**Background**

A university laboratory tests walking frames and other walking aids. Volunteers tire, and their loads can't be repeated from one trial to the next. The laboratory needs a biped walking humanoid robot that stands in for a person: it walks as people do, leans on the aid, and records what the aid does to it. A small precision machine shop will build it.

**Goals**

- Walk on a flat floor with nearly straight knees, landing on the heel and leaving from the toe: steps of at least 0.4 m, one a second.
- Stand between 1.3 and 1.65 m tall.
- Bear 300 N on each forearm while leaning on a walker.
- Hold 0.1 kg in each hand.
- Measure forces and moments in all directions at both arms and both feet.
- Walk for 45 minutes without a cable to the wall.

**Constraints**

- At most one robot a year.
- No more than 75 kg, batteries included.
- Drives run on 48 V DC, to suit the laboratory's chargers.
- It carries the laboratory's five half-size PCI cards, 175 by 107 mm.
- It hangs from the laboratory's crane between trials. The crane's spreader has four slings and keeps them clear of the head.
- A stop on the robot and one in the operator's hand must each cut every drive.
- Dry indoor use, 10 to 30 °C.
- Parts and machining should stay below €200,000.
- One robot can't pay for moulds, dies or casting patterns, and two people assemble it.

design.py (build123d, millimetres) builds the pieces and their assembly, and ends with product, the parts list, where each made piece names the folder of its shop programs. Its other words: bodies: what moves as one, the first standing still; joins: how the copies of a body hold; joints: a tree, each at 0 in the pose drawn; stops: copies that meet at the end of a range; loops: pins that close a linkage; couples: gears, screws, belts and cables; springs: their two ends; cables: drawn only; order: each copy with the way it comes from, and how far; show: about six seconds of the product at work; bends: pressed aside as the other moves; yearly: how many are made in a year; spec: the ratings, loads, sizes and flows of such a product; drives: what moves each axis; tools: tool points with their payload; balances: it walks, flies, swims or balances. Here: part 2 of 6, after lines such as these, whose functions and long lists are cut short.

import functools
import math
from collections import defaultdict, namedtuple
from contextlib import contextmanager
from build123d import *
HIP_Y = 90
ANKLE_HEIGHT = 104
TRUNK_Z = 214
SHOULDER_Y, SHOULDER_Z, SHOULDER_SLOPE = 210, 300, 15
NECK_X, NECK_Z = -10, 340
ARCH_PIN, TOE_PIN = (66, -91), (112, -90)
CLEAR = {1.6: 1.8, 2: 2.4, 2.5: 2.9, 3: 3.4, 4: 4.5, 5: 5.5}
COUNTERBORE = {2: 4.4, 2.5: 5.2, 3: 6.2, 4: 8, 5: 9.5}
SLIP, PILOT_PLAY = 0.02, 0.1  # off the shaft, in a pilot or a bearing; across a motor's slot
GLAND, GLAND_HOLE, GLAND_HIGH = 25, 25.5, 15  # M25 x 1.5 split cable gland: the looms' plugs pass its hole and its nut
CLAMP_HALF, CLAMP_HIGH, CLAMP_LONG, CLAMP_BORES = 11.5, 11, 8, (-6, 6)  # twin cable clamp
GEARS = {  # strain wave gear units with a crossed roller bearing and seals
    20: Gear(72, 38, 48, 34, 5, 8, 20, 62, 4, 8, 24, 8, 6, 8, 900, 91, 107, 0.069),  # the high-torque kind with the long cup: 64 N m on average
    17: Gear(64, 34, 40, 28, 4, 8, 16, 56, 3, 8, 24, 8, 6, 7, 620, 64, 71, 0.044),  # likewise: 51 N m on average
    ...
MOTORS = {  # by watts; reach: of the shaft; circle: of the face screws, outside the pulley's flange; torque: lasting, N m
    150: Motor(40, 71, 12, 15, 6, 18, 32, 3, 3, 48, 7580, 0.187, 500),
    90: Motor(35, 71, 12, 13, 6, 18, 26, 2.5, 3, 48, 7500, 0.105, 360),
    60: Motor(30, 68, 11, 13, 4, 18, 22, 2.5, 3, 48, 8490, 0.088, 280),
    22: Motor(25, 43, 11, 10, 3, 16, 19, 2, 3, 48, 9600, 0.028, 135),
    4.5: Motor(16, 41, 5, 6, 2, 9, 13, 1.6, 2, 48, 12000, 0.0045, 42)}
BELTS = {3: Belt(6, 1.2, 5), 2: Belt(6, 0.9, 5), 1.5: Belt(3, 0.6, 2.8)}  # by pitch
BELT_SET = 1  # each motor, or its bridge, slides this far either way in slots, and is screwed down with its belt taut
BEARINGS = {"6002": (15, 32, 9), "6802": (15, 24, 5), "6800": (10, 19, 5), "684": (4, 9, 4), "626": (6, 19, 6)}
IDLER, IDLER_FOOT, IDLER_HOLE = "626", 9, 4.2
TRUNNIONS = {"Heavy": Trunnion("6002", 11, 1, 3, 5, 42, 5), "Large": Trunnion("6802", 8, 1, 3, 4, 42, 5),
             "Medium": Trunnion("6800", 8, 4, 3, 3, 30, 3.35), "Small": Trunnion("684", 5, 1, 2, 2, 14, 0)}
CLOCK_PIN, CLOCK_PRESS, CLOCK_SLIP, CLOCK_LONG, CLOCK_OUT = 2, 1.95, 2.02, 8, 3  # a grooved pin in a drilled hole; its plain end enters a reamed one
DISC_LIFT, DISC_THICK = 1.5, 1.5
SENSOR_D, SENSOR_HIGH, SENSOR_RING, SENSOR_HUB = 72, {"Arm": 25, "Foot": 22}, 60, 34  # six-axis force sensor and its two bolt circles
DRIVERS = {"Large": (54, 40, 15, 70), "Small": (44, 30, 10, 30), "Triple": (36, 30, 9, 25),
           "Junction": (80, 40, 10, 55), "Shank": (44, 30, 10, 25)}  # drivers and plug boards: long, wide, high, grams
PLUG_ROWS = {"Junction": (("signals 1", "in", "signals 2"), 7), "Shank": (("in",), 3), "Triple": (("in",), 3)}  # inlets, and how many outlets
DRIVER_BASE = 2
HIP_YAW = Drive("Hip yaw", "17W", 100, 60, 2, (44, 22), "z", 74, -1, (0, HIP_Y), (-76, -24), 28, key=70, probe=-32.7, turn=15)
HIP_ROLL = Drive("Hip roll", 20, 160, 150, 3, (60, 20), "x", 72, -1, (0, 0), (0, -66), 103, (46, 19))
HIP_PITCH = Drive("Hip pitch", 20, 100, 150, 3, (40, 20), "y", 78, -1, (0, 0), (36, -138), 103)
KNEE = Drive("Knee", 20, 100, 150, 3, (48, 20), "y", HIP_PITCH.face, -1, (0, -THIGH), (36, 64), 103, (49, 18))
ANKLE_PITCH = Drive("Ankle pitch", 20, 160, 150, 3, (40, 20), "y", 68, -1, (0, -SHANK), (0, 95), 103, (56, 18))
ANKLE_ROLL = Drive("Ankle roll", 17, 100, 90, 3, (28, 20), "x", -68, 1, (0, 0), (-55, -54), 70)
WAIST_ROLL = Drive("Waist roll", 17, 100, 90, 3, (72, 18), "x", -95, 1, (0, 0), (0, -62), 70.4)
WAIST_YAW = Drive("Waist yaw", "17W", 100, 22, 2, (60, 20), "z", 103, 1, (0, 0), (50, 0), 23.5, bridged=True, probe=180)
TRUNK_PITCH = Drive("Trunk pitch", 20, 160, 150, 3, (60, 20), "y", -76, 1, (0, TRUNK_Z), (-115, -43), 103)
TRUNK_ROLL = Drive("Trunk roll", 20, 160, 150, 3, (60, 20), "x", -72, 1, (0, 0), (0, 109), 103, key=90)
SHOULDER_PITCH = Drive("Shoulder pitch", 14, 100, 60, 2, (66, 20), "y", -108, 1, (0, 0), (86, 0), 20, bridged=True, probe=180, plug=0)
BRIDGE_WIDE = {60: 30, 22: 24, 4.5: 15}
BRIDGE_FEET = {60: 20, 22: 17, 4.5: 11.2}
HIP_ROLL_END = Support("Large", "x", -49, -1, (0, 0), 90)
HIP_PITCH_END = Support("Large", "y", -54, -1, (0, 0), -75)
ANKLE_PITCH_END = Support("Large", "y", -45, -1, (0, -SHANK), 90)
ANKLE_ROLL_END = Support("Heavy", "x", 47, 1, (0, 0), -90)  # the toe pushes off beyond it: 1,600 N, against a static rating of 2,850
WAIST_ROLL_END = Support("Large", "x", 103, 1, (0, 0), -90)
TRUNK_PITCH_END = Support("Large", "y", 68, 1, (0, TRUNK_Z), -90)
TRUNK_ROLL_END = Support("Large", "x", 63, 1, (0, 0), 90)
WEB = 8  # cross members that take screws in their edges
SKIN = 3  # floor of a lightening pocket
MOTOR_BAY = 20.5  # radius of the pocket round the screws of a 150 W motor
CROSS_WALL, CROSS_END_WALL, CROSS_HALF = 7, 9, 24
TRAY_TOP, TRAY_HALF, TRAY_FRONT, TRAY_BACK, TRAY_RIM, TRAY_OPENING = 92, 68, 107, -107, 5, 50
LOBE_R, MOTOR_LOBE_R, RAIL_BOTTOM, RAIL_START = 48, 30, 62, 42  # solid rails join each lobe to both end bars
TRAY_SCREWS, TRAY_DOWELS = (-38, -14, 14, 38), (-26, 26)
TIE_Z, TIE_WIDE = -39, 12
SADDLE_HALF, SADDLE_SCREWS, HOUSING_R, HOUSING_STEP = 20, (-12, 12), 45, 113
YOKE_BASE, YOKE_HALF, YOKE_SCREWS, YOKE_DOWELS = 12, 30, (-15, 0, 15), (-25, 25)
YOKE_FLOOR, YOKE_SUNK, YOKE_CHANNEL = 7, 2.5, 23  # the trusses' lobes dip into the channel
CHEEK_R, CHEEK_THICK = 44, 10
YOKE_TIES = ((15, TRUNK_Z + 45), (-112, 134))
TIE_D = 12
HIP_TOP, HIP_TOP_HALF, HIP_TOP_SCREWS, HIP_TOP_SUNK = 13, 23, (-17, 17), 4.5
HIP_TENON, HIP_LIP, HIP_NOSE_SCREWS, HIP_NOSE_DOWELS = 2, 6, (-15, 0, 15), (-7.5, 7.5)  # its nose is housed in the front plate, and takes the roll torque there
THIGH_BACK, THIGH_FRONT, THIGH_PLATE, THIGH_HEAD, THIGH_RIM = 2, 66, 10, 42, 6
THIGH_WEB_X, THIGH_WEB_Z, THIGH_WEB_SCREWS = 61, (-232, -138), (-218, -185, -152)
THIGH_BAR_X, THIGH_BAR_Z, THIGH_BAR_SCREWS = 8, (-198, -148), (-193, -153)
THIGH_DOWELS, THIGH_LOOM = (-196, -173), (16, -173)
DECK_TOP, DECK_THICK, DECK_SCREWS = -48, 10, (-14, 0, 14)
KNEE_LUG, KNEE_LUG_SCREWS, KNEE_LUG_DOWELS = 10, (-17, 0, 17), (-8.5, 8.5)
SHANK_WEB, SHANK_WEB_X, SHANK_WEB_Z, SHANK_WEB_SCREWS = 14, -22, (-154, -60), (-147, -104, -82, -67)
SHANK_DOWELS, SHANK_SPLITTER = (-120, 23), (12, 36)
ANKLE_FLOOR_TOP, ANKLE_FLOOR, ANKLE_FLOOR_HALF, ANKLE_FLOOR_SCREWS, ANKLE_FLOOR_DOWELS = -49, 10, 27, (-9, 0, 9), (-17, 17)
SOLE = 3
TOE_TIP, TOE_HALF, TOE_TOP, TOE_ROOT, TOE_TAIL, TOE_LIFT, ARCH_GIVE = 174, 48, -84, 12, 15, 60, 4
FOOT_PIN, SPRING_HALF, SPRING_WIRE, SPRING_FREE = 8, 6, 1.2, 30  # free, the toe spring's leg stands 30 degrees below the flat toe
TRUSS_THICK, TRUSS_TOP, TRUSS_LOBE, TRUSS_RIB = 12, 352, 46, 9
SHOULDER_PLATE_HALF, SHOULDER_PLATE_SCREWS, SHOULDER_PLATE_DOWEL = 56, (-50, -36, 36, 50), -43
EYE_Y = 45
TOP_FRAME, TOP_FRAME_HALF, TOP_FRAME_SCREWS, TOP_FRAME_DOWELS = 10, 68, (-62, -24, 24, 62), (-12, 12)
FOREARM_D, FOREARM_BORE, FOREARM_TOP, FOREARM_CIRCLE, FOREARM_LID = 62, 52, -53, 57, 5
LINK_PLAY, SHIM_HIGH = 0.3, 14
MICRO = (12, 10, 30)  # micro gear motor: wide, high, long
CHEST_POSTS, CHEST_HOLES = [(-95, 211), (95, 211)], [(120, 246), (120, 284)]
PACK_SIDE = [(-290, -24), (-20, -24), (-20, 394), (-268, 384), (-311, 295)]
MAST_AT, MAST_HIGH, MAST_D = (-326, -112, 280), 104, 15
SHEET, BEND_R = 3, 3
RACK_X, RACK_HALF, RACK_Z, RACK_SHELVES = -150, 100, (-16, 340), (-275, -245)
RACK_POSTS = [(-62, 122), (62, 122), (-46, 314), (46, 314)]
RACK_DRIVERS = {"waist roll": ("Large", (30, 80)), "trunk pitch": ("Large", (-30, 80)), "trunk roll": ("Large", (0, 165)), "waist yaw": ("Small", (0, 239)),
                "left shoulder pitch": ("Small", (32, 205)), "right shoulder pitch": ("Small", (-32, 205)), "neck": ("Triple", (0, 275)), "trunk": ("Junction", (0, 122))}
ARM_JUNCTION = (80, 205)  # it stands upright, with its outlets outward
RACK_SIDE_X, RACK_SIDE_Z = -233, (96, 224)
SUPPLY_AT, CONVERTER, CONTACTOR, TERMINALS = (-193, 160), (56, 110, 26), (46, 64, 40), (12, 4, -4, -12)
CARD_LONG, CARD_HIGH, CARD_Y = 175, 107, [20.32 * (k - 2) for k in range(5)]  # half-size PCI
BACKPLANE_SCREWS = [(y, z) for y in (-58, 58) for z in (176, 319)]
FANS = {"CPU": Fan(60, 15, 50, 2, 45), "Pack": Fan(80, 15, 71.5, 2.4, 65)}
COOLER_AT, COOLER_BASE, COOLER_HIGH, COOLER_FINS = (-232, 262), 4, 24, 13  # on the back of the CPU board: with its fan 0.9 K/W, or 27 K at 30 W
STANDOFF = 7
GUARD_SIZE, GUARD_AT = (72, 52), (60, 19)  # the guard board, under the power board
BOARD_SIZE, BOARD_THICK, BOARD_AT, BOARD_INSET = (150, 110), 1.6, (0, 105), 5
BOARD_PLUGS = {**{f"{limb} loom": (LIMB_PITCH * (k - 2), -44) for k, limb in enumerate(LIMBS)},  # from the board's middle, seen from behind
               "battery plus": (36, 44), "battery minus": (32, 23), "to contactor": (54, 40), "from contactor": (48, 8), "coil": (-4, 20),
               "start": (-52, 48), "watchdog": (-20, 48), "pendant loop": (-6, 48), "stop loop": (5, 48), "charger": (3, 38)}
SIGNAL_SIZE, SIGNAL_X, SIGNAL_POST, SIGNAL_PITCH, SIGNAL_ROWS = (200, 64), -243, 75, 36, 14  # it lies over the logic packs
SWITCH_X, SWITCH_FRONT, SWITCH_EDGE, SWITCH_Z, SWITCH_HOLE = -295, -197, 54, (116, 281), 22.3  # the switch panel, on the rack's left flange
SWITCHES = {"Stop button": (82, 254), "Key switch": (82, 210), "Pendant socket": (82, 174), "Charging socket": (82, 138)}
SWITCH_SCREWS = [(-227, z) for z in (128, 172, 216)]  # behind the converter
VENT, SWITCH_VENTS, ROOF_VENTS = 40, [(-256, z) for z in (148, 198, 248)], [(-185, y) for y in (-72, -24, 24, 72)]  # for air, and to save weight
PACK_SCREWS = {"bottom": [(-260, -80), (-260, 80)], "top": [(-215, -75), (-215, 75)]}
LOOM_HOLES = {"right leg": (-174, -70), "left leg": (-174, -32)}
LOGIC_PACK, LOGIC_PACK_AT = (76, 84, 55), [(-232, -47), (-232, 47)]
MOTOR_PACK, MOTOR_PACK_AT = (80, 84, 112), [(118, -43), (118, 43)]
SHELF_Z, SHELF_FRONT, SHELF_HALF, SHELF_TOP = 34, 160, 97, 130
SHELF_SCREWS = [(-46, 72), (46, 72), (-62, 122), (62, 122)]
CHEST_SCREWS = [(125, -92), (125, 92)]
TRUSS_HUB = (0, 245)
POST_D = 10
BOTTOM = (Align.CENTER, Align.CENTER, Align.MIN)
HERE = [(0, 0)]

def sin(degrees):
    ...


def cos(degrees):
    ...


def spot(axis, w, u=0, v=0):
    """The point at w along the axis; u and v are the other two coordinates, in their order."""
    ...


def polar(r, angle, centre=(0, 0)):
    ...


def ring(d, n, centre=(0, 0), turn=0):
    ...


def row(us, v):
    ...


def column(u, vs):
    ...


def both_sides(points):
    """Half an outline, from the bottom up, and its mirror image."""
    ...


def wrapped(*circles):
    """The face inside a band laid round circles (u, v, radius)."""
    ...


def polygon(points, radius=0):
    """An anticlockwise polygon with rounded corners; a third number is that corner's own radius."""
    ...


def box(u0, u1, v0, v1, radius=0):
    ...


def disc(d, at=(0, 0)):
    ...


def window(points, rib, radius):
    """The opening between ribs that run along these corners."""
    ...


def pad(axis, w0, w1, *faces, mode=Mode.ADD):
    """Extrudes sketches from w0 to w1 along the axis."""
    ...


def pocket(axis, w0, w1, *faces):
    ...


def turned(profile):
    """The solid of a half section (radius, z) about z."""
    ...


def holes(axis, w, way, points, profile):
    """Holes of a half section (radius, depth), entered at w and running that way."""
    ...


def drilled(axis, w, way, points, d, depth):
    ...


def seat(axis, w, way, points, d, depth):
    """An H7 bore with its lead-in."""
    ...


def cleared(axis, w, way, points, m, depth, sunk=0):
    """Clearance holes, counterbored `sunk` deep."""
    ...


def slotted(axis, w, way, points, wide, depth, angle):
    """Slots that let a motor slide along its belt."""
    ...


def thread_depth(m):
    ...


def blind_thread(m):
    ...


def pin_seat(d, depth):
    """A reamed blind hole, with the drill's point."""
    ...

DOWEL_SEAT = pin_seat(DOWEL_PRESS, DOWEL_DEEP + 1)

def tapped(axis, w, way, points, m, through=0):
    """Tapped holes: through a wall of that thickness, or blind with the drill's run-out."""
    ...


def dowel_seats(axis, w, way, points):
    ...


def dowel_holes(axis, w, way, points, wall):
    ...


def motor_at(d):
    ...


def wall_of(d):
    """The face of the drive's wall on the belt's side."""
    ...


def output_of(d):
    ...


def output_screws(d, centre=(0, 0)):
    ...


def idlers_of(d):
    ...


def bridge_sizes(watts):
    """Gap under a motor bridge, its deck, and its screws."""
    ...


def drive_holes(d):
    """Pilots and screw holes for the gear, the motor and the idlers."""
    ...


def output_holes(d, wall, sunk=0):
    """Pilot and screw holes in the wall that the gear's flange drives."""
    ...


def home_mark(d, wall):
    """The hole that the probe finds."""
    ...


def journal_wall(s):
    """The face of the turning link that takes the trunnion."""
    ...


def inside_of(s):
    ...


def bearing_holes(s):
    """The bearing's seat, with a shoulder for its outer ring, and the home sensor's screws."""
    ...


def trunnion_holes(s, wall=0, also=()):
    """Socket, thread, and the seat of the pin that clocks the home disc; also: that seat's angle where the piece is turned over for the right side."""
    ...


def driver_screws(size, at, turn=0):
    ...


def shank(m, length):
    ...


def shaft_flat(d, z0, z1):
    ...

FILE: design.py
def make_driver(size):
    """A servo driver on its heat spreader, with capacitors, power stage and two keyed sockets."""
    long, wide, high, _ = DRIVERS[size]
    x, y = long / 2 - 8, wide / 2
    with BuildPart() as driver:
        pad("z", 0, DRIVER_BASE, box(-long / 2, long / 2, -y, y, 1))
        pad("z", DRIVER_BASE, high / 2, box(-x, x, 1 - y, y - 1))
        pad("z", high / 2, high, box(-x, -1, 1 - y, 8 - y), box(1, x, 1 - y, 8 - y), *[disc(x - 2, (s * x / 2, y - x / 2 - 1)) for s in (-1, 1)])
        pocket("z", high, high - 3, box(1 - x, -2, 2 - y, 7 - y), box(2, x - 1, 2 - y, 7 - y))
        cleared("z", 0, 1, driver_screws(size, (0, 0)), 3, DRIVER_BASE)
    return driver.part


def plug_sockets(size):
    """Name, place and width of each socket: the inlets in one row, the numbered outlets in the other."""
    (long, wide, _, _), (inlets, outlets) = DRIVERS[size], PLUG_ROWS[size]
    return [(name, ((k + 0.5) * pitch + 8 - long / 2, s * wide / 4), pitch - 1.5)
            for s, names in ((-1, inlets), (1, range(1, outlets + 1))) for pitch in [(long - 16) / len(names)] for k, name in enumerate(names)]


def make_plug_board(size):
    """Shares a loom out among keyed sockets; a three-axis driver has the same form."""
    long, wide, high, _ = DRIVERS[size]
    x, y = long / 2 - 8, wide / 2
    with BuildPart() as board:
        pad("z", 0, DRIVER_BASE, box(-long / 2, long / 2, -y, y, 1))
        pad("z", DRIVER_BASE, high, box(-x, x, 1 - y, y - 1))
        pocket("z", high, high - 3, *[box(u - across / 2, u + across / 2, v - y / 2 + 2, v + y / 2 - 2) for _, (u, v), across in plug_sockets(size)])
        cleared("z", 0, 1, driver_screws(size, (0, 0)), 3, DRIVER_BASE)
    return board.part


def make_gland():
    """Two halves that close round the loom, and grip it as the nut is tightened; its shoulder is at z = 0."""
    r = GLAND / 2
    with BuildPart() as gland:
        add(turned([(0, -13), (r, -13), (r, 0), (r + 1, 0), (r + 1, GLAND_HIGH - 3), (r - 2, GLAND_HIGH), (0, GLAND_HIGH)]))
        pad("z", 0, 4, polygon([polar((r + 2.5) / cos(30), 60 * k) for k in range(6)]))
        drilled("z", GLAND_HIGH, -1, HERE, 14.4, GLAND_HIGH + 13)
        pocket("z", GLAND_HIGH, GLAND_HIGH - 2, box(-GLAND, GLAND, -0.2, 0.2))
    return gland.part


def make_grommet(hole, panel, wall, lip):
    r, bore = hole / 2, hole / 2 - wall
    with BuildPart() as grommet:
        add(turned([(bore, -lip), (r + lip / 2, -lip), (r + lip, 0), (r, 0), (r, panel), (r + lip, panel), (r + lip / 2, panel + lip), (bore, panel + lip)]))
    return grommet.part


def make_cable_clamp():
    """Its screw presses two leads, which run along x, into their beds."""
    with BuildPart() as clamp:
        pad("x", -CLAMP_LONG / 2, CLAMP_LONG / 2, box(-CLAMP_HALF, CLAMP_HALF, 0, CLAMP_HIGH, 2))
        drilled("x", -CLAMP_LONG / 2, 1, row(CLAMP_BORES, CLAMP_HIGH / 2), 5.4, CLAMP_LONG)
        cleared("z", 0, 1, HERE, 3, CLAMP_HIGH)
    return clamp.part


def supply_screws(size):
    return column(0, (5 - size[1] / 2, size[1] / 2 - 5))


def make_supply_unit(size):
    """A cased converter or contactor on its foot, with a terminal block."""
    wide, long, high = size
    with BuildPart() as unit:
        pad("z", 0, SHEET, box(-wide / 2, wide / 2, -long / 2, long / 2, 3))
        pad("z", SHEET, high - 6, box(-wide / 2, wide / 2, 10 - long / 2, long / 2 - 10, 3))
        pad("z", high - 6, high, box(-18, 18, -6, 6))
        drilled("z", high, -1, row(TERMINALS, 0), 4, 4)
        cleared("z", 0, 1, supply_screws(size), 3, SHEET)
    return unit.part


def make_lifting_eye():
    """DIN 580, M8."""
    with BuildPart() as eye:
        add(turned([*shank(8, 13), (9, 0), (9, 3), (5, 7), (0, 7)]))
        with Locations((0, 0, 20)):
            Torus(13.5, 3.5, rotation=(90, 0, 0))
    return eye.part


def make_micro_motor():
    wide, high, long = MICRO
    with BuildPart() as motor:
        pad("z", 0, long, box(-wide / 2, wide / 2, -high / 2, high / 2, 1))
        drilled("z", 0, 1, HERE, 3.06, 6)
    return motor.part


def make_shim():
    """Aluminium foils, 0.05 each, that peel off one by one."""
    with BuildPart() as shim:
        pad("z", -BELT_SET / 2, BELT_SET / 2, box(-MICRO[2] / 2, MICRO[2] / 2, MICRO[1] / 2 - SHIM_HIGH, MICRO[1] / 2))
    return shim.part


def make_micro_shaft():
    with BuildPart() as shaft:
        pad("z", -9, 5.9, disc(3))
        shaft_flat(3, -9, -1)
    return shaft.part


def make_toe_spring(lift):
    """A torsion spring about y, with its toe leg lifted so many degrees."""
    r, half = TOE_TOP - TOE_PIN[1] + SPRING_WIRE / 2, SPRING_HALF
    with BuildPart() as spring:
        pad("y", -half, half, disc(2 * r + SPRING_WIRE) - disc(2 * r - SPRING_WIRE))
        for y, start, heading, long in ((half - 1, 180, 90, 17), (1 - half, 90 + lift, lift, 28)):
            with Locations(Plane(spot("y", y, *polar(r - 0.02, start)), z_dir=spot("y", 0, *polar(1, heading)))):
                Cylinder(SPRING_WIRE / 2 - 0.01, long, align=BOTTOM)
    return spring.part


def make_toe_bumper():
    """A length of rubber D profile."""
    low = SOLE - ANKLE_HEIGHT + 2
    with BuildPart() as bumper:
        pad("y", -TOE_HALF, TOE_HALF, polygon([(TOE_TIP, low), (TOE_TIP + 12, low, 8), (TOE_TIP + 12, low + 19, 8), (TOE_TIP, low + 19)]))
    return bumper.part


def pack_screws(size):
    return [(x * (size[0] / 2 - 12), y * (size[1] / 2 - 26)) for x, y in ((-1, -1), (1, -1), (1, 1), (-1, 1))]


def make_battery(size):
    """A cased lithium-ion pack with tapped feet and a shrouded socket on top."""
    long, wide, high = size
    with BuildPart() as pack:
        pad("z", 0, high, box(-long / 2, long / 2, -wide / 2, wide / 2, 5))
        pocket("z", high, high - 6, box(-4, 4, -8, 8, 1))
        drilled("z", 0, 1, pack_screws(size), 4, thread_depth(4))
    return pack.part


BACKPLANE_X = RACK_X - SHEET - STANDOFF
CARD_TOP = RACK_Z[1] - SHEET
CARD_SCREW_X = BACKPLANE_X - 60


def make_backplane():
    """Five PCI slots."""
    with BuildPart() as board:
        pad("x", BACKPLANE_X, BACKPLANE_X - BOARD_THICK, box(-64, 64, 170, 325))
        pad("x", BACKPLANE_X - BOARD_THICK, BACKPLANE_X - 16, *[box(y - 4.5, y + 4.5, 205, 295) for y in CARD_Y])
        pocket("x", BACKPLANE_X - 16, BACKPLANE_X - 8, *[box(y - 0.85, y + 0.85, 208, 292) for y in CARD_Y])
        cleared("x", BACKPLANE_X, -1, BACKPLANE_SCREWS, 3, BOARD_THICK)
    return board.part


def fan_screws(kind, at=(0, 0)):
    return ring(FANS[kind].screws * math.sqrt(2), 4, at)


def make_fan(kind):
    """An axial fan that blows toward -z, with its wheel drawn in one with its frame"""
    side, thick = FANS[kind][:2]
    bore, hub = side - 4, 0.4 * side
    with BuildPart() as fan:
        pad("z", 0, thick, box(-side / 2, side / 2, -side / 2, side / 2, 4) - disc(bore))
        pad("z", 0, thick - 1, disc(hub))
        pad("z", 0, 2, box(1 - side / 2, side / 2 - 1, -1.5, 1.5), box(-1.5, 1.5, 1 - side / 2, side / 2 - 1))
        pad("z", 4, thick - 2, *[polygon([polar(hub / 2 - 2, a), polar(bore / 2 - 1, a + 10), polar(bore / 2 - 1, a + 30), polar(hub / 2 - 2, a + 20)]) for a in range(0, 360, 60)])
        cleared("z", 0, 1, fan_screws(kind), 3, thick)
    return fan.part


def make_card(chips, cooled=False):
    """A half-size PCI card with its bracket; chips: (x, z, across, high). The processor's finned sink is on the back, where no card faces it."""
    root, low = BACKPLANE_X - 17, CARD_TOP - CARD_LONG
    with BuildPart() as card:
        pad("y", -BOARD_THICK / 2, BOARD_THICK / 2, box(root + 9 - CARD_HIGH, root, low, CARD_TOP - 4), box(root, root + 9, 208.5, 291.5))
        pad("z", CARD_TOP - 4, CARD_TOP, box(root + 9 - CARD_HIGH, root, -5, 11))
        pad("y", BOARD_THICK / 2, 10, box(root - 80, root - 20, low, low + 9))
        for x, z, across, high in chips:
            pad("y", BOARD_THICK / 2, high, box(root - x - across / 2, root - x + across / 2, low + z - across / 2, low + z + across / 2))
        tapped("z", CARD_TOP, -1, [(CARD_SCREW_X, 5)], 3, 4)
        if cooled:
            (x, z), half, fin = COOLER_AT, FANS["CPU"].side / 2, 0.6
            pad("y", -BOARD_THICK / 2, -COOLER_BASE, box(x - half, x + half, z - half, z + half))
            pad("y", -COOLER_BASE, -COOLER_HIGH, *[box(u - fin, u + fin, z - half, z + half) for k in range(COOLER_FINS) for u in [x + (half - fin) * (2 * k / (COOLER_FINS - 1) - 1)]],
                *[box(u - 5, u + 5, v - 5, v + 5) for u, v in fan_screws("CPU", COOLER_AT)])
            drilled("y", -COOLER_HIGH, 1, fan_screws("CPU", COOLER_AT), 3, thread_depth(3))
    return card.part


def make_gyro():
    with BuildPart() as gyro:
        pad("z", 0, DRIVER_BASE, box(-22, 22, -14, 14, 2))
        pad("z", DRIVER_BASE, 22, box(-14, 14, -14, 14, 2))
        cleared("z", 0, 1, driver_screws("Small", (0, 0)), 3, DRIVER_BASE)
    return gyro.part


def pack_back(z):
    """The outside of the backpack's back at that height."""
    (x0, z0), (x1, z1) = PACK_SIDE[0], PACK_SIDE[-1]
    return x0 + (x1 - x0) * (z - z0) / (z1 - z0)


PANEL = 5  # the flat on the backpack that takes the antenna
MAST_FLAT = pack_back(MAST_AT[2]) - 1.5


def make_antenna():
    """A whip on its elbow; the stud passes the panel at x = 0."""
    out, r = MAST_AT[0] - MAST_FLAT, MAST_D / 2
    with BuildPart() as antenna:
        add(Pos(out, 0, 0) * turned([(0, -9), (r - 2, -9), (r - 1, 0), (r - 1, 12), (r, 16), (r - 0.5, MAST_HIGH - 5), (r - 3, MAST_HIGH), (0, MAST_HIGH)]))
        pad("x", out, 0, disc(11))
        pad("x", 0, PANEL + 8, disc(8))
    return antenna.part


def make_panel_nut(d):
    with BuildPart() as nut:
        pad("z", 0, 4, polygon([polar((d + 5) / 2 / cos(30), 60 * k) for k in range(6)]))
        drilled("z", 0, 1, HERE, d, 4)
    return nut.part


def make_stop_button():
    """A latching mushroom button for a 22 mm hole (IEC 60947-5-1)."""
    with BuildPart() as button:
        add(turned([(0, -36), (9, -36), (9, -16), (11, -16), (11, 0), (14.5, 0), (14.5, 7), (9, 7), (9, 13), (19, 13), (19, 19), (13, 24), (0, 25)]))
    return button.part


def make_key_switch():
    """For a 22 mm hole, with its key drawn out."""
    with BuildPart() as switch:
        add(turned([(0, -36), (9, -36), (9, -16), (11, -16), (11, 0), (14.5, 0), (14.5, 7), (10, 7), (10, 12), (0, 12)]))
        pocket("z", 12, 4, box(-4, 4, -1, 1))
    return switch.part


def make_panel_socket(poles):
    """A round, keyed socket for a 22 mm hole."""
    with BuildPart() as outlet:
        add(turned([(0, -36), (9, -36), (9, -16), (11, -16), (11, 0), (13, 0), (13, 2), (9.5, 2), (9.5, 8), (8, 8), (8, 1), (0, 1)]))
        drilled("z", 1, -1, ring(8, poles), 2, 6)
    return outlet.part


# ================================================================ pieces that all joints share
def make_trunnion(size):
    """Journal and home disc in one; z = 0 is the outer face of the fork."""
    t = TRUNNIONS[size]
    r, shoulder = (BEARINGS[t.bearing][0] - SLIP) / 2, trunnion_shoulder(t)
    end, top = -t.plate - t.gap - t.socket, DISC_LIFT + DISC_THICK
    with BuildPart() as trunnion:
        add(turned([(0, end), (r - 0.3, end), (r, end + 0.3), (r, 0), (shoulder, 0), (shoulder, DISC_LIFT), (t.disc / 2, DISC_LIFT), (t.disc / 2, top), (0, top)]))
        cleared("z", top, -1, HERE, t.m, top - end, trunnion_sunk(t))
        drilled("z", top, -1, [(t.disc / 2 - 2, 0)], 1.5, DISC_THICK)  # the home mark
        if t.pin:
            holes("z", end, 1, [(t.pin, 0)], pin_seat(CLOCK_SLIP, CLOCK_OUT + 1))
    return trunnion.part


def trunnion_shoulder(t):
    """It touches the bearing's inner ring only."""
    bore, outer, _ = BEARINGS[t.bearing]
    return round(bore / 2 + 0.14 * (outer - bore), 1)


def trunnion_sunk(t):
    return t.m if t.m > 2 else 0


def make_idler_post():
    bore, _, width = BEARINGS[IDLER]
    r, lift = (bore - SLIP) / 2, BELTS[3].lift
    with BuildPart() as post:
        add(turned([(0, 0), (IDLER_FOOT / 2, 0), (IDLER_FOOT / 2, lift), (r, lift), (r, lift + width - 0.4), (r - 0.3, lift + width - 0.1), (0, lift + width - 0.1)]))
        drilled("z", 0, 1, HERE, IDLER_HOLE, lift + width)
    return post.part


def make_bridge(watts):
    """Carries a motor that faces the wall, and slides on its slotted feet; z = 0 is the wall."""
    motor, (gap, deck, m) = MOTORS[watts], bridge_sizes(watts)
    feet = column(0, (-BRIDGE_FEET[watts], BRIDGE_FEET[watts]))
    with BuildPart() as bridge:
        hub, (near, far) = (0, 0, BRIDGE_WIDE[watts] / 2), [[(math.copysign(BELT_SET, s * y), y, 1.5 * m) for s in (1, -1)] for _, y in feet]
        pad("z", gap, gap + deck, wrapped(*near, hub, *far, hub))
        pad("z", 0, gap, wrapped(*near), wrapped(*far))
        seat("z", gap + deck, -1, HERE, motor.pilot, deck)
        cleared("z", gap + deck, -1, ring(motor.circle, motor.n), motor.m, deck)
        slotted("z", gap + deck, -1, feet, CLEAR[m], deck + 2, 0)
        drilled("z", 0, 1, feet, CLEAR[m] + 2 * BELT_SET + 0.2, gap - 2)  # the feet are hollow, so that a small mill reaches through their slots
    return bridge.part


def make_cross(roll, roll_end, pitch, pitch_end, paired=True):
    """A square ring: two walls take gear flanges, and the walls opposite take trunnions and let the driver through."""
    spans = [sorted((output_of(d), journal_wall(s))) for d, s in ((roll, roll_end), (pitch, pitch_end))]
    rooms = [sorted((output_of(d) + d.way * CROSS_WALL, journal_wall(s) - s.way * CROSS_END_WALL)) for d, s in ((roll, roll_end), (pitch, pitch_end))]
    with BuildPart() as cross:
        pad("z", -CROSS_HALF, CROSS_HALF, box(*spans[0], *spans[1], 10))
        pocket("z", -CROSS_HALF, CROSS_HALF, box(*rooms[0], *rooms[1], 6.5))
        for d, s in ((roll, roll_end), (pitch, pitch_end)):
            output_holes(d, CROSS_WALL)
            trunnion_holes(s, CROSS_END_WALL, paired * [-s.sensor])
            drilled(s.axis, journal_wall(s), -s.way, output_screws(d), COUNTERBORE[GEARS[d.gear].out_m], CROSS_END_WALL)
    return cross.part


def make_hip_cross():
    return make_cross(HIP_ROLL, HIP_ROLL_END, HIP_PITCH, HIP_PITCH_END)


def make_ankle_cross():
    return make_cross(ANKLE_ROLL, ANKLE_ROLL_END, ANKLE_PITCH, ANKLE_PITCH_END)


def make_trunk_cross():
    return make_cross(TRUNK_ROLL, TRUNK_ROLL_END, TRUNK_PITCH, TRUNK_PITCH_END, paired=False)


def make_post(d, length):
    """A round tie with M5 in both ends."""
    with BuildPart() as post:
        Cylinder(d / 2, length, align=BOTTOM)
        chamfer(post.edges().filter_by(GeomType.CIRCLE), 0.5)
        tapped("z", 0, 1, HERE, 5)
        tapped("z", length, -1, HERE, 5)
    return post.part


def make_yoke_tie():
    return make_post(TIE_D, YOKE_SIDES[1] - YOKE_SIDES[0])


def make_rack_post():
    return make_post(POST_D, TRUSS_OUTSIDES[0] - RACK_X)


def make_chest_post():
    return make_post(POST_D, CHEST_X - CHEST_BOSS - TRUSS_OUTSIDES[1])


# ================================================================ pelvis and waist
TRAY_BOTTOM, TRAY_FLOOR = HIP_YAW.face, wall_of(HIP_YAW)
TRAY_BAR = TRAY_FRONT - inside_of(WAIST_ROLL_END)
TRAY_BOLTS = [(x, y) for x in (TRAY_BACK + TRAY_BAR / 2, TRAY_FRONT - TRAY_BAR / 2) for y in TRAY_SCREWS]
TRAY_PINS = [(x, y) for x in (TRAY_BACK + TRAY_BAR / 2, TRAY_FRONT - TRAY_BAR / 2) for y in TRAY_DOWELS]
SADDLE_BOTTOM = wall_of(WAIST_YAW)
SADDLE_LEGS = (output_of(WAIST_ROLL) + WEB / 2, journal_wall(WAIST_ROLL_END) - CROSS_END_WALL / 2)
YOKE_BOTTOM = output_of(WAIST_YAW)
YOKE_BOLTS, YOKE_PINS = (row(xs, YOKE_BOTTOM + YOKE_BASE / 2) for xs in (YOKE_SCREWS, YOKE_DOWELS))
YOKE_SIDES = (TRUNK_PITCH.face, inside_of(TRUNK_PITCH_END))


def make_pelvis_tray():
    """Two lobes on deep, solid rails, which carry the stance leg's moment to the end bars."""
    def mirror_image(circles):
        return [(x, -y, r) for x, y, r in reversed(circles)]
    motor, bar = motor_at(HIP_YAW), TRAY_FRONT - TRAY_BAR
    half = [(TRAY_FRONT - 3, TRAY_HALF - 3, 3), (66, TRAY_HALF + 20, -18), (0, HIP_Y, LOBE_R), (*motor, MOTOR_LOBE_R), (TRAY_BACK + 3, TRAY_OPENING, 3)]
    bay = [(31, TRAY_OPENING - 7, 12), (0, HIP_Y, LOBE_R - TRAY_RIM), (*motor, 15.5), (motor[0], TRAY_OPENING - 7, 15.5)]
    outline = wrapped(*half, *mirror_image(half))
    with BuildPart() as tray:
        pad("z", TRAY_BOTTOM, TRAY_TOP, outline)
        pad("z", RAIL_BOTTOM, TRAY_BOTTOM, *[outline & box(*sorted((x * RAIL_START, x * 120)), *sorted((y * TRAY_OPENING, y * 150))) for x in (1, -1) for y in (1, -1)])
        pocket("z", RAIL_BOTTOM, TRAY_BOTTOM, *[wrapped((motor[0], s * motor[1], 17), (motor[0], s * (TRAY_OPENING - 7), 17)) for s in (1, -1)])
        pocket("z", TRAY_TOP, TRAY_FLOOR, wrapped(*bay), wrapped(*mirror_image(bay)))
        pocket("z", TRAY_TOP, RAIL_BOTTOM, box(-bar, bar, -TRAY_OPENING, TRAY_OPENING, 4.5))
        for s in (1, -1):
            drive_holes(HIP_YAW._replace(centre=(0, s * HIP_Y), motor=(HIP_YAW.motor[0], s * HIP_YAW.motor[1]), probe=s * HIP_YAW.probe))
        cleared("z", TRAY_TOP, -1, TRAY_BOLTS, 4, TRAY_TOP - TRAY_BOTTOM, 4.5)
        dowel_holes("z", TRAY_TOP, -1, TRAY_PINS, TRAY_TOP - TRAY_BOTTOM)
    return tray.part


def end_plate(inside, outside, lower, half):
    """A plate that hangs from a bar of the tray."""
    head, x = TRAY_SCREWS[-1] + 8, math.copysign(TRAY_FRONT, inside)
    pad("x", inside, outside, polygon(both_sides([*lower, (half, TRAY_BOTTOM - 14, 6), (head, TRAY_BOTTOM - 14), (head, TRAY_BOTTOM)])))
    pad("x", inside, x, box(-head, head, TRAY_BOTTOM - 14, TRAY_BOTTOM))
    pocket("x", inside, outside, box(-17, 17, 38, 55, 7))
    tapped("z", TRAY_BOTTOM, -1, column((inside + x) / 2, TRAY_SCREWS), 4)
    dowel_seats("z", TRAY_BOTTOM, -1, column((inside + x) / 2, TRAY_DOWELS))
    cleared("x", outside, -math.copysign(1, inside), [(0, TIE_Z)], 4, abs(outside - inside))


def make_waist_front_plate():
    with BuildPart() as plate:
        end_plate(inside_of(WAIST_ROLL_END), WAIST_ROLL_END.face, [(11, TIE_Z - 8, 6), (30, -6, 20)], 30)
        bearing_holes(WAIST_ROLL_END)
    return plate.part


def make_waist_rear_plate():
    with BuildPart() as plate:
        end_plate(WAIST_ROLL.face, wall_of(WAIST_ROLL), [(17, -81, 14), (33, -15, 25)], 33)
        drive_holes(WAIST_ROLL)
    return plate.part


def make_tie_bar():
    with BuildPart() as bar:
        pad("z", TIE_Z - WEB / 2, TIE_Z + WEB / 2, box(WAIST_ROLL.face, inside_of(WAIST_ROLL_END), -TIE_WIDE / 2, TIE_WIDE / 2))
        tapped("x", WAIST_ROLL.face, 1, [(0, TIE_Z)], 4)
        tapped("x", inside_of(WAIST_ROLL_END), -1, [(0, TIE_Z)], 4)
    return bar.part


def saddle_leg(x, thick):
    pad("x", x - thick / 2, x + thick / 2, wrapped((0, 0, SADDLE_HALF), (SADDLE_HALF, SADDLE_BOTTOM, 0), (-SADDLE_HALF, SADDLE_BOTTOM, 0)))
    pocket("x", x - thick, x + thick, box(-11, 11, 28, SADDLE_BOTTOM - 18, 7))
    tapped("z", SADDLE_BOTTOM, -1, column(x, SADDLE_SCREWS), 4)
    dowel_seats("z", SADDLE_BOTTOM, -1, [(x, 0)])


def make_saddle_rear_leg():
    with BuildPart() as leg:
        saddle_leg(SADDLE_LEGS[0], WEB)
        output_holes(WAIST_ROLL, WEB)
    return leg.part


def make_saddle_front_leg():
    with BuildPart() as leg:
        saddle_leg(SADDLE_LEGS[1], CROSS_END_WALL)
        trunnion_holes(WAIST_ROLL_END, CROSS_END_WALL)
    return leg.part


def boss_and_bar(r, half, u0, u1, fillet=8):
    """A round boss on a bar that runs from u0 to u1."""
    reach = math.sqrt((r + fillet) ** 2 - (half + fillet) ** 2)
    side = [(u1, half, 0), (reach, half + fillet, -fillet), (0, 0, r), (-reach, half + fillet, -fillet), (u0, half, 0)]
    return wrapped(*side, *[(u, -v, k) for u, v, k in reversed(side)])


def make_saddle():
    with BuildPart() as saddle:
        for bottom, r in ((SADDLE_BOTTOM, HOUSING_R - 4), (SADDLE_BOTTOM + 3, HOUSING_R)):  # the step clears the tray
            pad("z", bottom, WAIST_YAW.face, boss_and_bar(r, SADDLE_HALF, output_of(WAIST_ROLL), journal_wall(WAIST_ROLL_END)))
        wall = disc(2 * HOUSING_R) - disc(2 * HOUSING_R - 8) - box(-60, 0, -7, 7)  # open at the home probe
        pad("z", WAIST_YAW.face, HOUSING_STEP, wall)
        pad("z", HOUSING_STEP, YOKE_BOTTOM - 1, wall & disc(2 * HOUSING_R - 3))
        drive_holes(WAIST_YAW)
        cleared("z", WAIST_YAW.face, -1, [(x, y) for x in SADDLE_LEGS for y in SADDLE_SCREWS], 4, GEARS[WAIST_YAW.gear].plate)
        dowel_holes("z", WAIST_YAW.face, -1, row(SADDLE_LEGS, 0), GEARS[WAIST_YAW.gear].plate)
    return saddle.part


def make_yoke_base():
    with BuildPart() as base:
        pad("z", YOKE_BOTTOM, YOKE_BOTTOM + YOKE_BASE, boss_and_bar(HOUSING_R, YOKE_HALF, *YOKE_SIDES).rotate(Axis.Z, 90))
        pocket("z", YOKE_BOTTOM + YOKE_BASE, YOKE_BOTTOM + YOKE_FLOOR, box(-60, 60, -YOKE_CHANNEL, YOKE_CHANNEL))
        output_holes(WAIST_YAW, YOKE_FLOOR, YOKE_SUNK)
        home_mark(WAIST_YAW, YOKE_BASE)
        for y, way in zip(YOKE_SIDES, (1, -1)):
            tapped("y", y, way, YOKE_BOLTS, 5)
            dowel_seats("y", y, way, YOKE_PINS)
    return base.part


def cheek(inside, outside, *brace):
    """An upright of the trunk yoke, with its brace to the rear."""
    top, tail = YOKE_TIES
    pad("y", inside, outside, wrapped((YOKE_HALF - 2, YOKE_BOTTOM + 2, 2), (YOKE_HALF + 20, TRUNK_Z - 48, -20), (0, TRUNK_Z, CHEEK_R), (*top, 8),
                                      (0, TRUNK_Z, CHEEK_R), *brace, (*tail, tail[1] - YOKE_BOTTOM)))
    cleared("y", outside, math.copysign(1, inside - outside), [*YOKE_BOLTS, *YOKE_TIES], 5, abs(outside - inside))
    dowel_holes("y", outside, math.copysign(1, inside - outside), YOKE_PINS, abs(outside - inside))


def make_right_cheek():
    outside = TRUNK_PITCH.face - CHEEK_THICK
    with BuildPart() as plate:
        cheek(TRUNK_PITCH.face, outside, (-68, TRUNK_Z + 2, -20), (*motor_at(TRUNK_PITCH), MOTOR_BAY + 3.5))
        pocket("y", outside, wall_of(TRUNK_PITCH), disc(2 * CHEEK_R - 10, TRUNK_PITCH.centre), disc(2 * MOTOR_BAY, motor_at(TRUNK_PITCH)))
        pocket("y", outside, TRUNK_PITCH.face, polygon([(-92, 137), (-34, 137), (-34, 170), (-52, 186), (-92, 182)], 7))
        pocket("y", outside, outside + 5, box(-24, 24, 143, 166, 7))
        drive_holes(TRUNK_PITCH)
    return plate.part


def make_left_cheek():
    with BuildPart() as plate:
        cheek(YOKE_SIDES[1], TRUNK_PITCH_END.face, (-56, 188, -12))
        pocket("y", YOKE_SIDES[1], TRUNK_PITCH_END.face, polygon([(-100, 134), (-30, 134), (-30, 178)], 5))
        pocket("y", TRUNK_PITCH_END.face, YOKE_SIDES[1] + SKIN, box(-22, 22, 143, 176, 7))
        bearing_holes(TRUNK_PITCH_END)
    return plate.part


# ================================================================ chest
def sloped(out, up):
    """From the shoulder's sloping frame to (y, z) of the chest."""
    return polar(up, SHOULDER_SLOPE + 90, polar(out, SHOULDER_SLOPE, (SHOULDER_Y, SHOULDER_Z)))


TRUSS_INSIDES = (TRUNK_ROLL.face, inside_of(TRUNK_ROLL_END))
TRUSS_OUTSIDES = (TRUSS_INSIDES[0] - TRUSS_THICK, TRUSS_INSIDES[1] + TRUSS_THICK)
TRUSS_MIDDLES = [(a + b) / 2 for a, b in zip(TRUSS_INSIDES, TRUSS_OUTSIDES)]
TRUSS_EDGE = wall_of(SHOULDER_PITCH)
TOP_FRAME_BOLTS, TOP_FRAME_PINS = (row(ys, NECK_Z - TOP_FRAME / 2) for ys in (TOP_FRAME_SCREWS, TOP_FRAME_DOWELS))
SHOULDER_BOLTS = [(x, z) for x in TRUSS_MIDDLES for z in SHOULDER_PLATE_SCREWS]


def truss(k, notch=()):
    inside, outside = TRUSS_INSIDES[k], TRUSS_OUTSIDES[k]
    corner = sloped(TRUSS_EDGE, (TRUSS_TOP - sloped(TRUSS_EDGE, 0)[1]) / cos(SHOULDER_SLOPE))
    pad("x", inside, outside, polygon(both_sides([(TRUSS_LOBE, -TRUSS_LOBE, TRUSS_LOBE - 1), (TRUSS_LOBE, 40, 40), (*sloped(TRUSS_EDGE, -74), 12), *notch, (*corner, 10)])))
    flank, brow = sloped(TRUSS_EDGE - 14, -60), (57, 330)
    bays = [[TRUSS_HUB, brow, (0, brow[1])], [TRUSS_HUB, flank, sloped(TRUSS_EDGE - 24, 0), brow], [(0, 130), (76, 130), flank, TRUSS_HUB]]
    pocket("x", inside, outside, *[window(p, TRUSS_RIB, 6.5) for bay in bays for p in (bay, [(-y, z) for y, z in reversed(bay)])])
    for heights, profile in ((SHOULDER_PLATE_SCREWS, blind_thread(4)), ([SHOULDER_PLATE_DOWEL], DOWEL_SEAT)):
        mouths = [sloped(TRUSS_EDGE, z) for z in heights]
        with Locations(*[Plane((TRUSS_MIDDLES[k], s * y, z), z_dir=(0, -s * cos(SHOULDER_SLOPE), -sin(SHOULDER_SLOPE))) for s in (1, -1) for y, z in mouths]):
            add(turned([(0, 0), *profile]), mode=Mode.SUBTRACT)
    tapped("z", TRUSS_TOP, -1, column(TRUSS_MIDDLES[k], (-EYE_Y, EYE_Y)), 8)
    cleared("x", outside, 1 - 2 * k, TOP_FRAME_BOLTS, 4, TRUSS_THICK, 4.5)
    dowel_holes("x", outside, 1 - 2 * k, TOP_FRAME_PINS, TRUSS_THICK)

def lobe_relief():
    """The rim is open below, where it would meet the yoke at the ends of the trunk's pitch."""
    return box(-27, 27, -TRUSS_LOBE - 5, -20)


def make_rear_truss():
    with BuildPart() as plate:
        truss(0)
        pocket("x", TRUSS_OUTSIDES[0], wall_of(TRUNK_ROLL), wrapped((0, 0, TRUSS_LOBE - 7), (*motor_at(TRUNK_ROLL), 21)), lobe_relief())
        drive_holes(TRUNK_ROLL)
        tapped("x", TRUSS_OUTSIDES[0], 1, RACK_POSTS, 5, TRUSS_THICK)
    return plate.part


def make_front_truss():
    notch = [sloped(TRUSS_EDGE, -18), (*sloped(TRUSS_EDGE - 14, -18), 4.5), (*sloped(TRUSS_EDGE - 14, 18), 4.5), sloped(TRUSS_EDGE, 18)]  # for the shoulder belt
    with BuildPart() as plate:
        truss(1, notch)
        pocket("x", TRUSS_OUTSIDES[1], TRUNK_ROLL_END.face, disc(2 * TRUSS_LOBE - 16), lobe_relief())
        pocket("x", TRUSS_OUTSIDES[1], TRUSS_INSIDES[1] + SKIN, *[polygon(p, 6.5) for p in ([(5, 48), (32, 48), (54, 118), (5, 118)], [(-32, 48), (-5, 48), (-5, 118), (-54, 118)])])
        bearing_holes(TRUNK_ROLL_END)
        tapped("x", TRUSS_OUTSIDES[1], -1, [*SHELF_SCREWS, *CHEST_POSTS], 5, TRUSS_THICK)
        tapped("x", TRUSS_OUTSIDES[1], -1, driver_screws("Small", TRUSS_HUB, 90), 3, TRUSS_THICK)
    return plate.part


def make_top_frame():
    back, front = TRUSS_INSIDES
    with BuildPart() as frame:
        pad("z", NECK_Z - TOP_FRAME, NECK_Z, box(back, front, -TOP_FRAME_HALF, TOP_FRAME_HALF))
        pocket("z", NECK_Z - TOP_FRAME, NECK_Z, disc(FOREARM_BORE - 2, (NECK_X, 0)), box(back + 14, front - 14, 32, 62, 7), box(back + 14, front - 14, -62, -32, 7), box(22, front - 14, -26, 26, 7))
        cleared("z", NECK_Z, -1, ring(FOREARM_CIRCLE, 4, (NECK_X, 0)), 2.5, TOP_FRAME)
        for x, way in ((back, 1), (front, -1)):
            tapped("x", x, way, TOP_FRAME_BOLTS, 4)
            dowel_seats("x", x, way, TOP_FRAME_PINS)
    return frame.part


def make_shoulder_plate():
    (back, front), half, nose = TRUSS_OUTSIDES, SHOULDER_PLATE_HALF, motor_at(SHOULDER_PITCH)[0] + 12
    side = [(nose, 27, 8), (front, 27, 4.5), (front, half, 4), (back, half, 4)]
    with BuildPart() as plate:
        pad("y", TRUSS_EDGE, SHOULDER_PITCH.face, polygon([*side, *[(x, -z, r) for x, z, r in reversed(side)]]))
        pocket("y", TRUSS_EDGE, SHOULDER_PITCH.face, box(back + 14, -38, -48, 48, 7))  # cable way
        pocket("y", TRUSS_EDGE, SHOULDER_PITCH.face, box(-30, front - 14, 33, 48, 7), box(-30, front - 14, -48, -33, 7))
        drive_holes(SHOULDER_PITCH)
        cleared("y", SHOULDER_PITCH.face, -1, SHOULDER_BOLTS, 4, GEARS[SHOULDER_PITCH.gear].plate)
        dowel_holes("y", SHOULDER_PITCH.face, -1, [(x, s * SHOULDER_PLATE_DOWEL) for x in TRUSS_MIDDLES for s in (1, -1)], GEARS[SHOULDER_PITCH.gear].plate)
    return plate.part


BOARD_SCREWS = [(BOARD_AT[0] + y * (BOARD_SIZE[0] / 2 - BOARD_INSET), BOARD_AT[1] + z * (BOARD_SIZE[1] / 2 - BOARD_INSET)) for y in (-1, 1) for z in (-1, 1)]
GUARD_BOARD_SCREWS = [(GUARD_AT[0] + y * (GUARD_SIZE[0] / 2 - BOARD_INSET), GUARD_AT[1] + z * (GUARD_SIZE[1] / 2 - BOARD_INSET)) for y in (-1, 1) for z in (-1, 1)]
RACK_THREADS = [*BACKPLANE_SCREWS, *BOARD_SCREWS, *GUARD_BOARD_SCREWS, *[q for size, p in RACK_DRIVERS.values() for q in driver_screws(size, p)],
                *[(s * y, z) for s in (1, -1) for y, z in driver_screws("Junction", ARM_JUNCTION, 90)]]
RACK_WINDOWS, RACK_WINDOW = [(s * 80, z) for s in (1, -1) for z in (264, 301)], 30
RACK_SIDE = RACK_HALF + BEND_R + SHEET + 1
SUPPLY_SCREWS = {s: [(SUPPLY_AT[0] + x, SUPPLY_AT[1] + z) for x, z in supply_screws(size)] for s, size in ((1, CONVERTER), (-1, CONTACTOR))}
CARD_SCREWS = [(CARD_SCREW_X, y + 5) for y in CARD_Y]
LOGIC_SCREWS = [(u + x, v + y) for u, v in LOGIC_PACK_AT for x, y in pack_screws(LOGIC_PACK)]
SIGNAL_Z = RACK_Z[0] + SHEET + SIGNAL_POST
SIGNAL_SCREWS = [(SIGNAL_X + x * (SIGNAL_SIZE[1] / 2 - BOARD_INSET), y * (SIGNAL_SIZE[0] / 2 - BOARD_INSET)) for x in (-1, 1) for y in (-1, 0, 1)]
MOTOR_PACK_SCREWS = [(u + x, v + y) for u, v in MOTOR_PACK_AT for x, y in pack_screws(MOTOR_PACK)]


def make_rack():
    (low, high), x, r = RACK_Z, RACK_X - SHEET, BEND_R + SHEET
    with BuildPart() as rack:
        pad("y", -RACK_HALF, RACK_HALF, polygon([(RACK_SHELVES[0], low), (RACK_X, low, r), (RACK_X, high, r), (RACK_SHELVES[1], high),
                                                 (RACK_SHELVES[1], high - SHEET), (x, high - SHEET, BEND_R), (x, low + SHEET, BEND_R), (RACK_SHELVES[0], low + SHEET)]))
        y = RACK_SIDE - SHEET
        pad("z", *RACK_SIDE_Z, polygon([(RACK_SIDE_X, -RACK_SIDE), (RACK_X, -RACK_SIDE, r), (RACK_X, RACK_SIDE, r), (RACK_SIDE_X, RACK_SIDE),
                                        (RACK_SIDE_X, y), (x, y, BEND_R), (x, -y, BEND_R), (RACK_SIDE_X, -y)]))
        for s, points in SUPPLY_SCREWS.items():
            tapped("y", s * y, s, points, 3, SHEET)
        tapped("y", RACK_SIDE, -1, SWITCH_SCREWS, 4, SHEET)
        cleared("x", RACK_X, -1, RACK_POSTS, 5, SHEET)
        tapped("x", RACK_X, -1, RACK_THREADS, 3, SHEET)
        drilled("x", RACK_X, -1, RACK_WINDOWS, RACK_WINDOW, SHEET)
        drilled("z", low, 1, LOOM_HOLES.values(), GLAND_HOLE, SHEET)
        cleared("z", low, 1, LOGIC_SCREWS, 4, SHEET)
        cleared("z", low, 1, SIGNAL_SCREWS, 3, SHEET)
        tapped("z", low, 1, PACK_SCREWS["bottom"], 3, SHEET)
        cleared("z", high, -1, CARD_SCREWS, 3, SHEET)
        drilled("z", high, -1, ROOF_VENTS, VENT, SHEET)
        tapped("z", high, -1, PACK_SCREWS["top"], 3, SHEET)
    return rack.part


def make_switch_panel():
    """It stays on the rack with its leads when the cover comes off."""
    x, y = SWITCH_X + SHEET, RACK_SIDE + SHEET
    with BuildPart() as panel:
        pad("z", *SWITCH_Z, polygon([(SWITCH_FRONT, y), (SWITCH_X, y, BEND_R + SHEET), (SWITCH_X, SWITCH_EDGE), (x, SWITCH_EDGE), (x, RACK_SIDE, BEND_R), (SWITCH_FRONT, RACK_SIDE)]))
        drilled("x", SWITCH_X, 1, SWITCHES.values(), SWITCH_HOLE, SHEET)
        cleared("y", y, -1, SWITCH_SCREWS, 4, SHEET)
        drilled("y", y, -1, SWITCH_VENTS, VENT, SHEET)
    return panel.part


def make_battery_shelf():
    x, r = TRUSS_OUTSIDES[1], BEND_R + SHEET
    with BuildPart() as shelf:
        pad("y", -SHELF_HALF, SHELF_HALF, polygon([(x, SHELF_Z, r), (SHELF_FRONT, SHELF_Z), (SHELF_FRONT, SHELF_Z + SHEET), (x + SHEET, SHELF_Z + SHEET, BEND_R), (x + SHEET, SHELF_TOP), (x, SHELF_TOP)]))
        cleared("x", x, 1, SHELF_SCREWS, 5, SHEET)
        cleared("z", SHELF_Z, 1, MOTOR_PACK_SCREWS, 4, SHEET)
        tapped("z", SHELF_Z, 1, CHEST_SCREWS, 3, SHEET)
    return shelf.part


def make_power_board():
    with BuildPart() as board:
        pad("z", 0, BOARD_THICK, box(-BOARD_SIZE[0] / 2, BOARD_SIZE[0] / 2, -BOARD_SIZE[1] / 2, BOARD_SIZE[1] / 2))
        drilled("z", 0, 1, [(y - BOARD_AT[0], z - BOARD_AT[1]) for y, z in BOARD_SCREWS], 3.2, BOARD_THICK)
        drilled("z", 0, 1, [polar(6.95, s * 63, BOARD_PLUGS["trunk loom"]) for s in (1, -1)], 3, BOARD_THICK)  # for the pegs of the trunk's Mega-Fit plug
    return board.part


def make_guard_board():
    with BuildPart() as board:
        pad("z", 0, BOARD_THICK, box(-GUARD_SIZE[0] / 2, GUARD_SIZE[0] / 2, -GUARD_SIZE[1] / 2, GUARD_SIZE[1] / 2))
        drilled("z", 0, 1, [(y - GUARD_AT[0], z - GUARD_AT[1]) for y, z in GUARD_BOARD_SCREWS], 3.2, BOARD_THICK)
    return board.part


def make_signal_board():
    with BuildPart() as board:
        pad("z", 0, BOARD_THICK, box(-SIGNAL_SIZE[0] / 2, SIGNAL_SIZE[0] / 2, -SIGNAL_SIZE[1] / 2, SIGNAL_SIZE[1] / 2))
        drilled("z", 0, 1, [(y, x - SIGNAL_X) for x, y in SIGNAL_SCREWS], 3.2, BOARD_THICK)
    return board.part


# ================================================================ leg
HIP_TOP_Z = output_of(HIP_YAW) - HIP_TOP
HIP_TAIL, HIP_NOSE = HIP_ROLL_END.face + WEB / 2, HIP_ROLL.face + HIP_TENON
HIP_NOSE_BOLTS, HIP_NOSE_PINS = (row(ys, HIP_TOP_Z + HIP_TOP / 2) for ys in (HIP_NOSE_SCREWS, HIP_NOSE_DOWELS))
THIGH_SIDES = (inside_of(HIP_PITCH_END), HIP_PITCH.face)
THIGH_BOLTS = [*column(THIGH_WEB_X, THIGH_WEB_SCREWS), *column(THIGH_BAR_X, THIGH_BAR_SCREWS)]
THIGH_PINS = list(zip((THIGH_WEB_X, THIGH_BAR_X), THIGH_DOWELS))
THIGH_OUTSIDE, THIGH_JUNCTION = HIP_PITCH.face + THIGH_PLATE, (THIGH_LOOM[0], THIGH_LOOM[1] - DRIVERS["Junction"][1] / 4)
SHANK_SIDES = (inside_of(ANKLE_PITCH_END), ANKLE_PITCH.face)
DECK_BOLTS = row(DECK_SCREWS, DECK_TOP - DECK_THICK / 2)
SHANK_BOLTS = [*column(SHANK_WEB_X, SHANK_WEB_SCREWS), *DECK_BOLTS]
SHANK_PINS = [(SHANK_WEB_X, SHANK_DOWELS[0]), *row((-SHANK_DOWELS[1], SHANK_DOWELS[1]), DECK_TOP - DECK_THICK / 2)]
KNEE_LUG_BOLTS, KNEE_LUG_PINS = (row(xs, output_of(KNEE) - KNEE_LUG / 2) for xs in (KNEE_LUG_SCREWS, KNEE_LUG_DOWELS))
FLOOR_BOTTOM, ANKLE_FRONT = ANKLE_FLOOR_TOP - ANKLE_FLOOR, inside_of(ANKLE_ROLL_END) + WEB
FLOOR_BOLTS, FLOOR_PINS = (row(ys, ANKLE_FLOOR_TOP - ANKLE_FLOOR / 2) for ys in (ANKLE_FLOOR_SCREWS, ANKLE_FLOOR_DOWELS))
HEEL_TOP, FOOT_BOTTOM = FLOOR_BOTTOM - SENSOR_HIGH["Foot"], SOLE - ANKLE_HEIGHT


def make_hip_top():
    """Its inner edge is the home mark: the probe sees the plate while the toe is turned in, and nothing while it is turned out."""
    top = HIP_TOP_Z + HIP_TOP
    with BuildPart() as plate:
        pad("z", HIP_TOP_Z, top, box(HIP_ROLL_END.face, HIP_NOSE, -HIP_TOP_HALF, HIP_TOP_HALF, 2))
        output_holes(HIP_YAW, HIP_TOP, HIP_TOP_SUNK)
        pocket("z", top, top - HIP_TOP_SUNK, *[wrapped((HIP_TAIL, y, COUNTERBORE[4] / 2 + 0.5), (HIP_TAIL - WEB, y, COUNTERBORE[4] / 2 + 0.5)) for y in HIP_TOP_SCREWS])
        cleared("z", top, -1, column(HIP_TAIL, HIP_TOP_SCREWS), 4, HIP_TOP)
        dowel_holes("z", top, -1, [(HIP_TAIL, 0)], HIP_TOP)
        tapped("x", HIP_NOSE, -1, HIP_NOSE_BOLTS, 5)
        dowel_seats("x", HIP_NOSE, -1, HIP_NOSE_PINS)
    return plate.part


def make_hip_front_plate():
    (left, right), front, top, half = idlers_of(HIP_ROLL), wall_of(HIP_ROLL), HIP_TOP_Z + HIP_TOP + HIP_LIP, HIP_TOP_HALF
    with BuildPart() as plate:
        pad("x", HIP_ROLL.face, front, wrapped((*motor_at(HIP_ROLL), 21), (*right, 10), (0, 0, 37), (half - 3, top - 3, 3), (3 - half, top - 3, 3), (0, 0, 37), (*left, 10)))
        pocket("x", HIP_ROLL.face, HIP_NOSE, box(-50, 50, HIP_TOP_Z - SLIP, HIP_TOP_Z + HIP_TOP + SLIP))
        drive_holes(HIP_ROLL)
        cleared("x", front, -1, HIP_NOSE_BOLTS, 5, front - HIP_NOSE)
        dowel_holes("x", front, -1, HIP_NOSE_PINS, front - HIP_NOSE)
    return plate.part


def make_hip_rear_plate():
    with BuildPart() as plate:
        pad("x", HIP_ROLL_END.face, inside_of(HIP_ROLL_END), wrapped((0, 0, 23), (HIP_TOP_HALF, HIP_TOP_Z, 0), (-HIP_TOP_HALF, HIP_TOP_Z, 0)))
        bearing_holes(HIP_ROLL_END)
        tapped("z", HIP_TOP_Z, -1, column(HIP_TAIL, HIP_TOP_SCREWS), 4)
        dowel_seats("z", HIP_TOP_Z, -1, [(HIP_TAIL, 0)])
    return plate.part
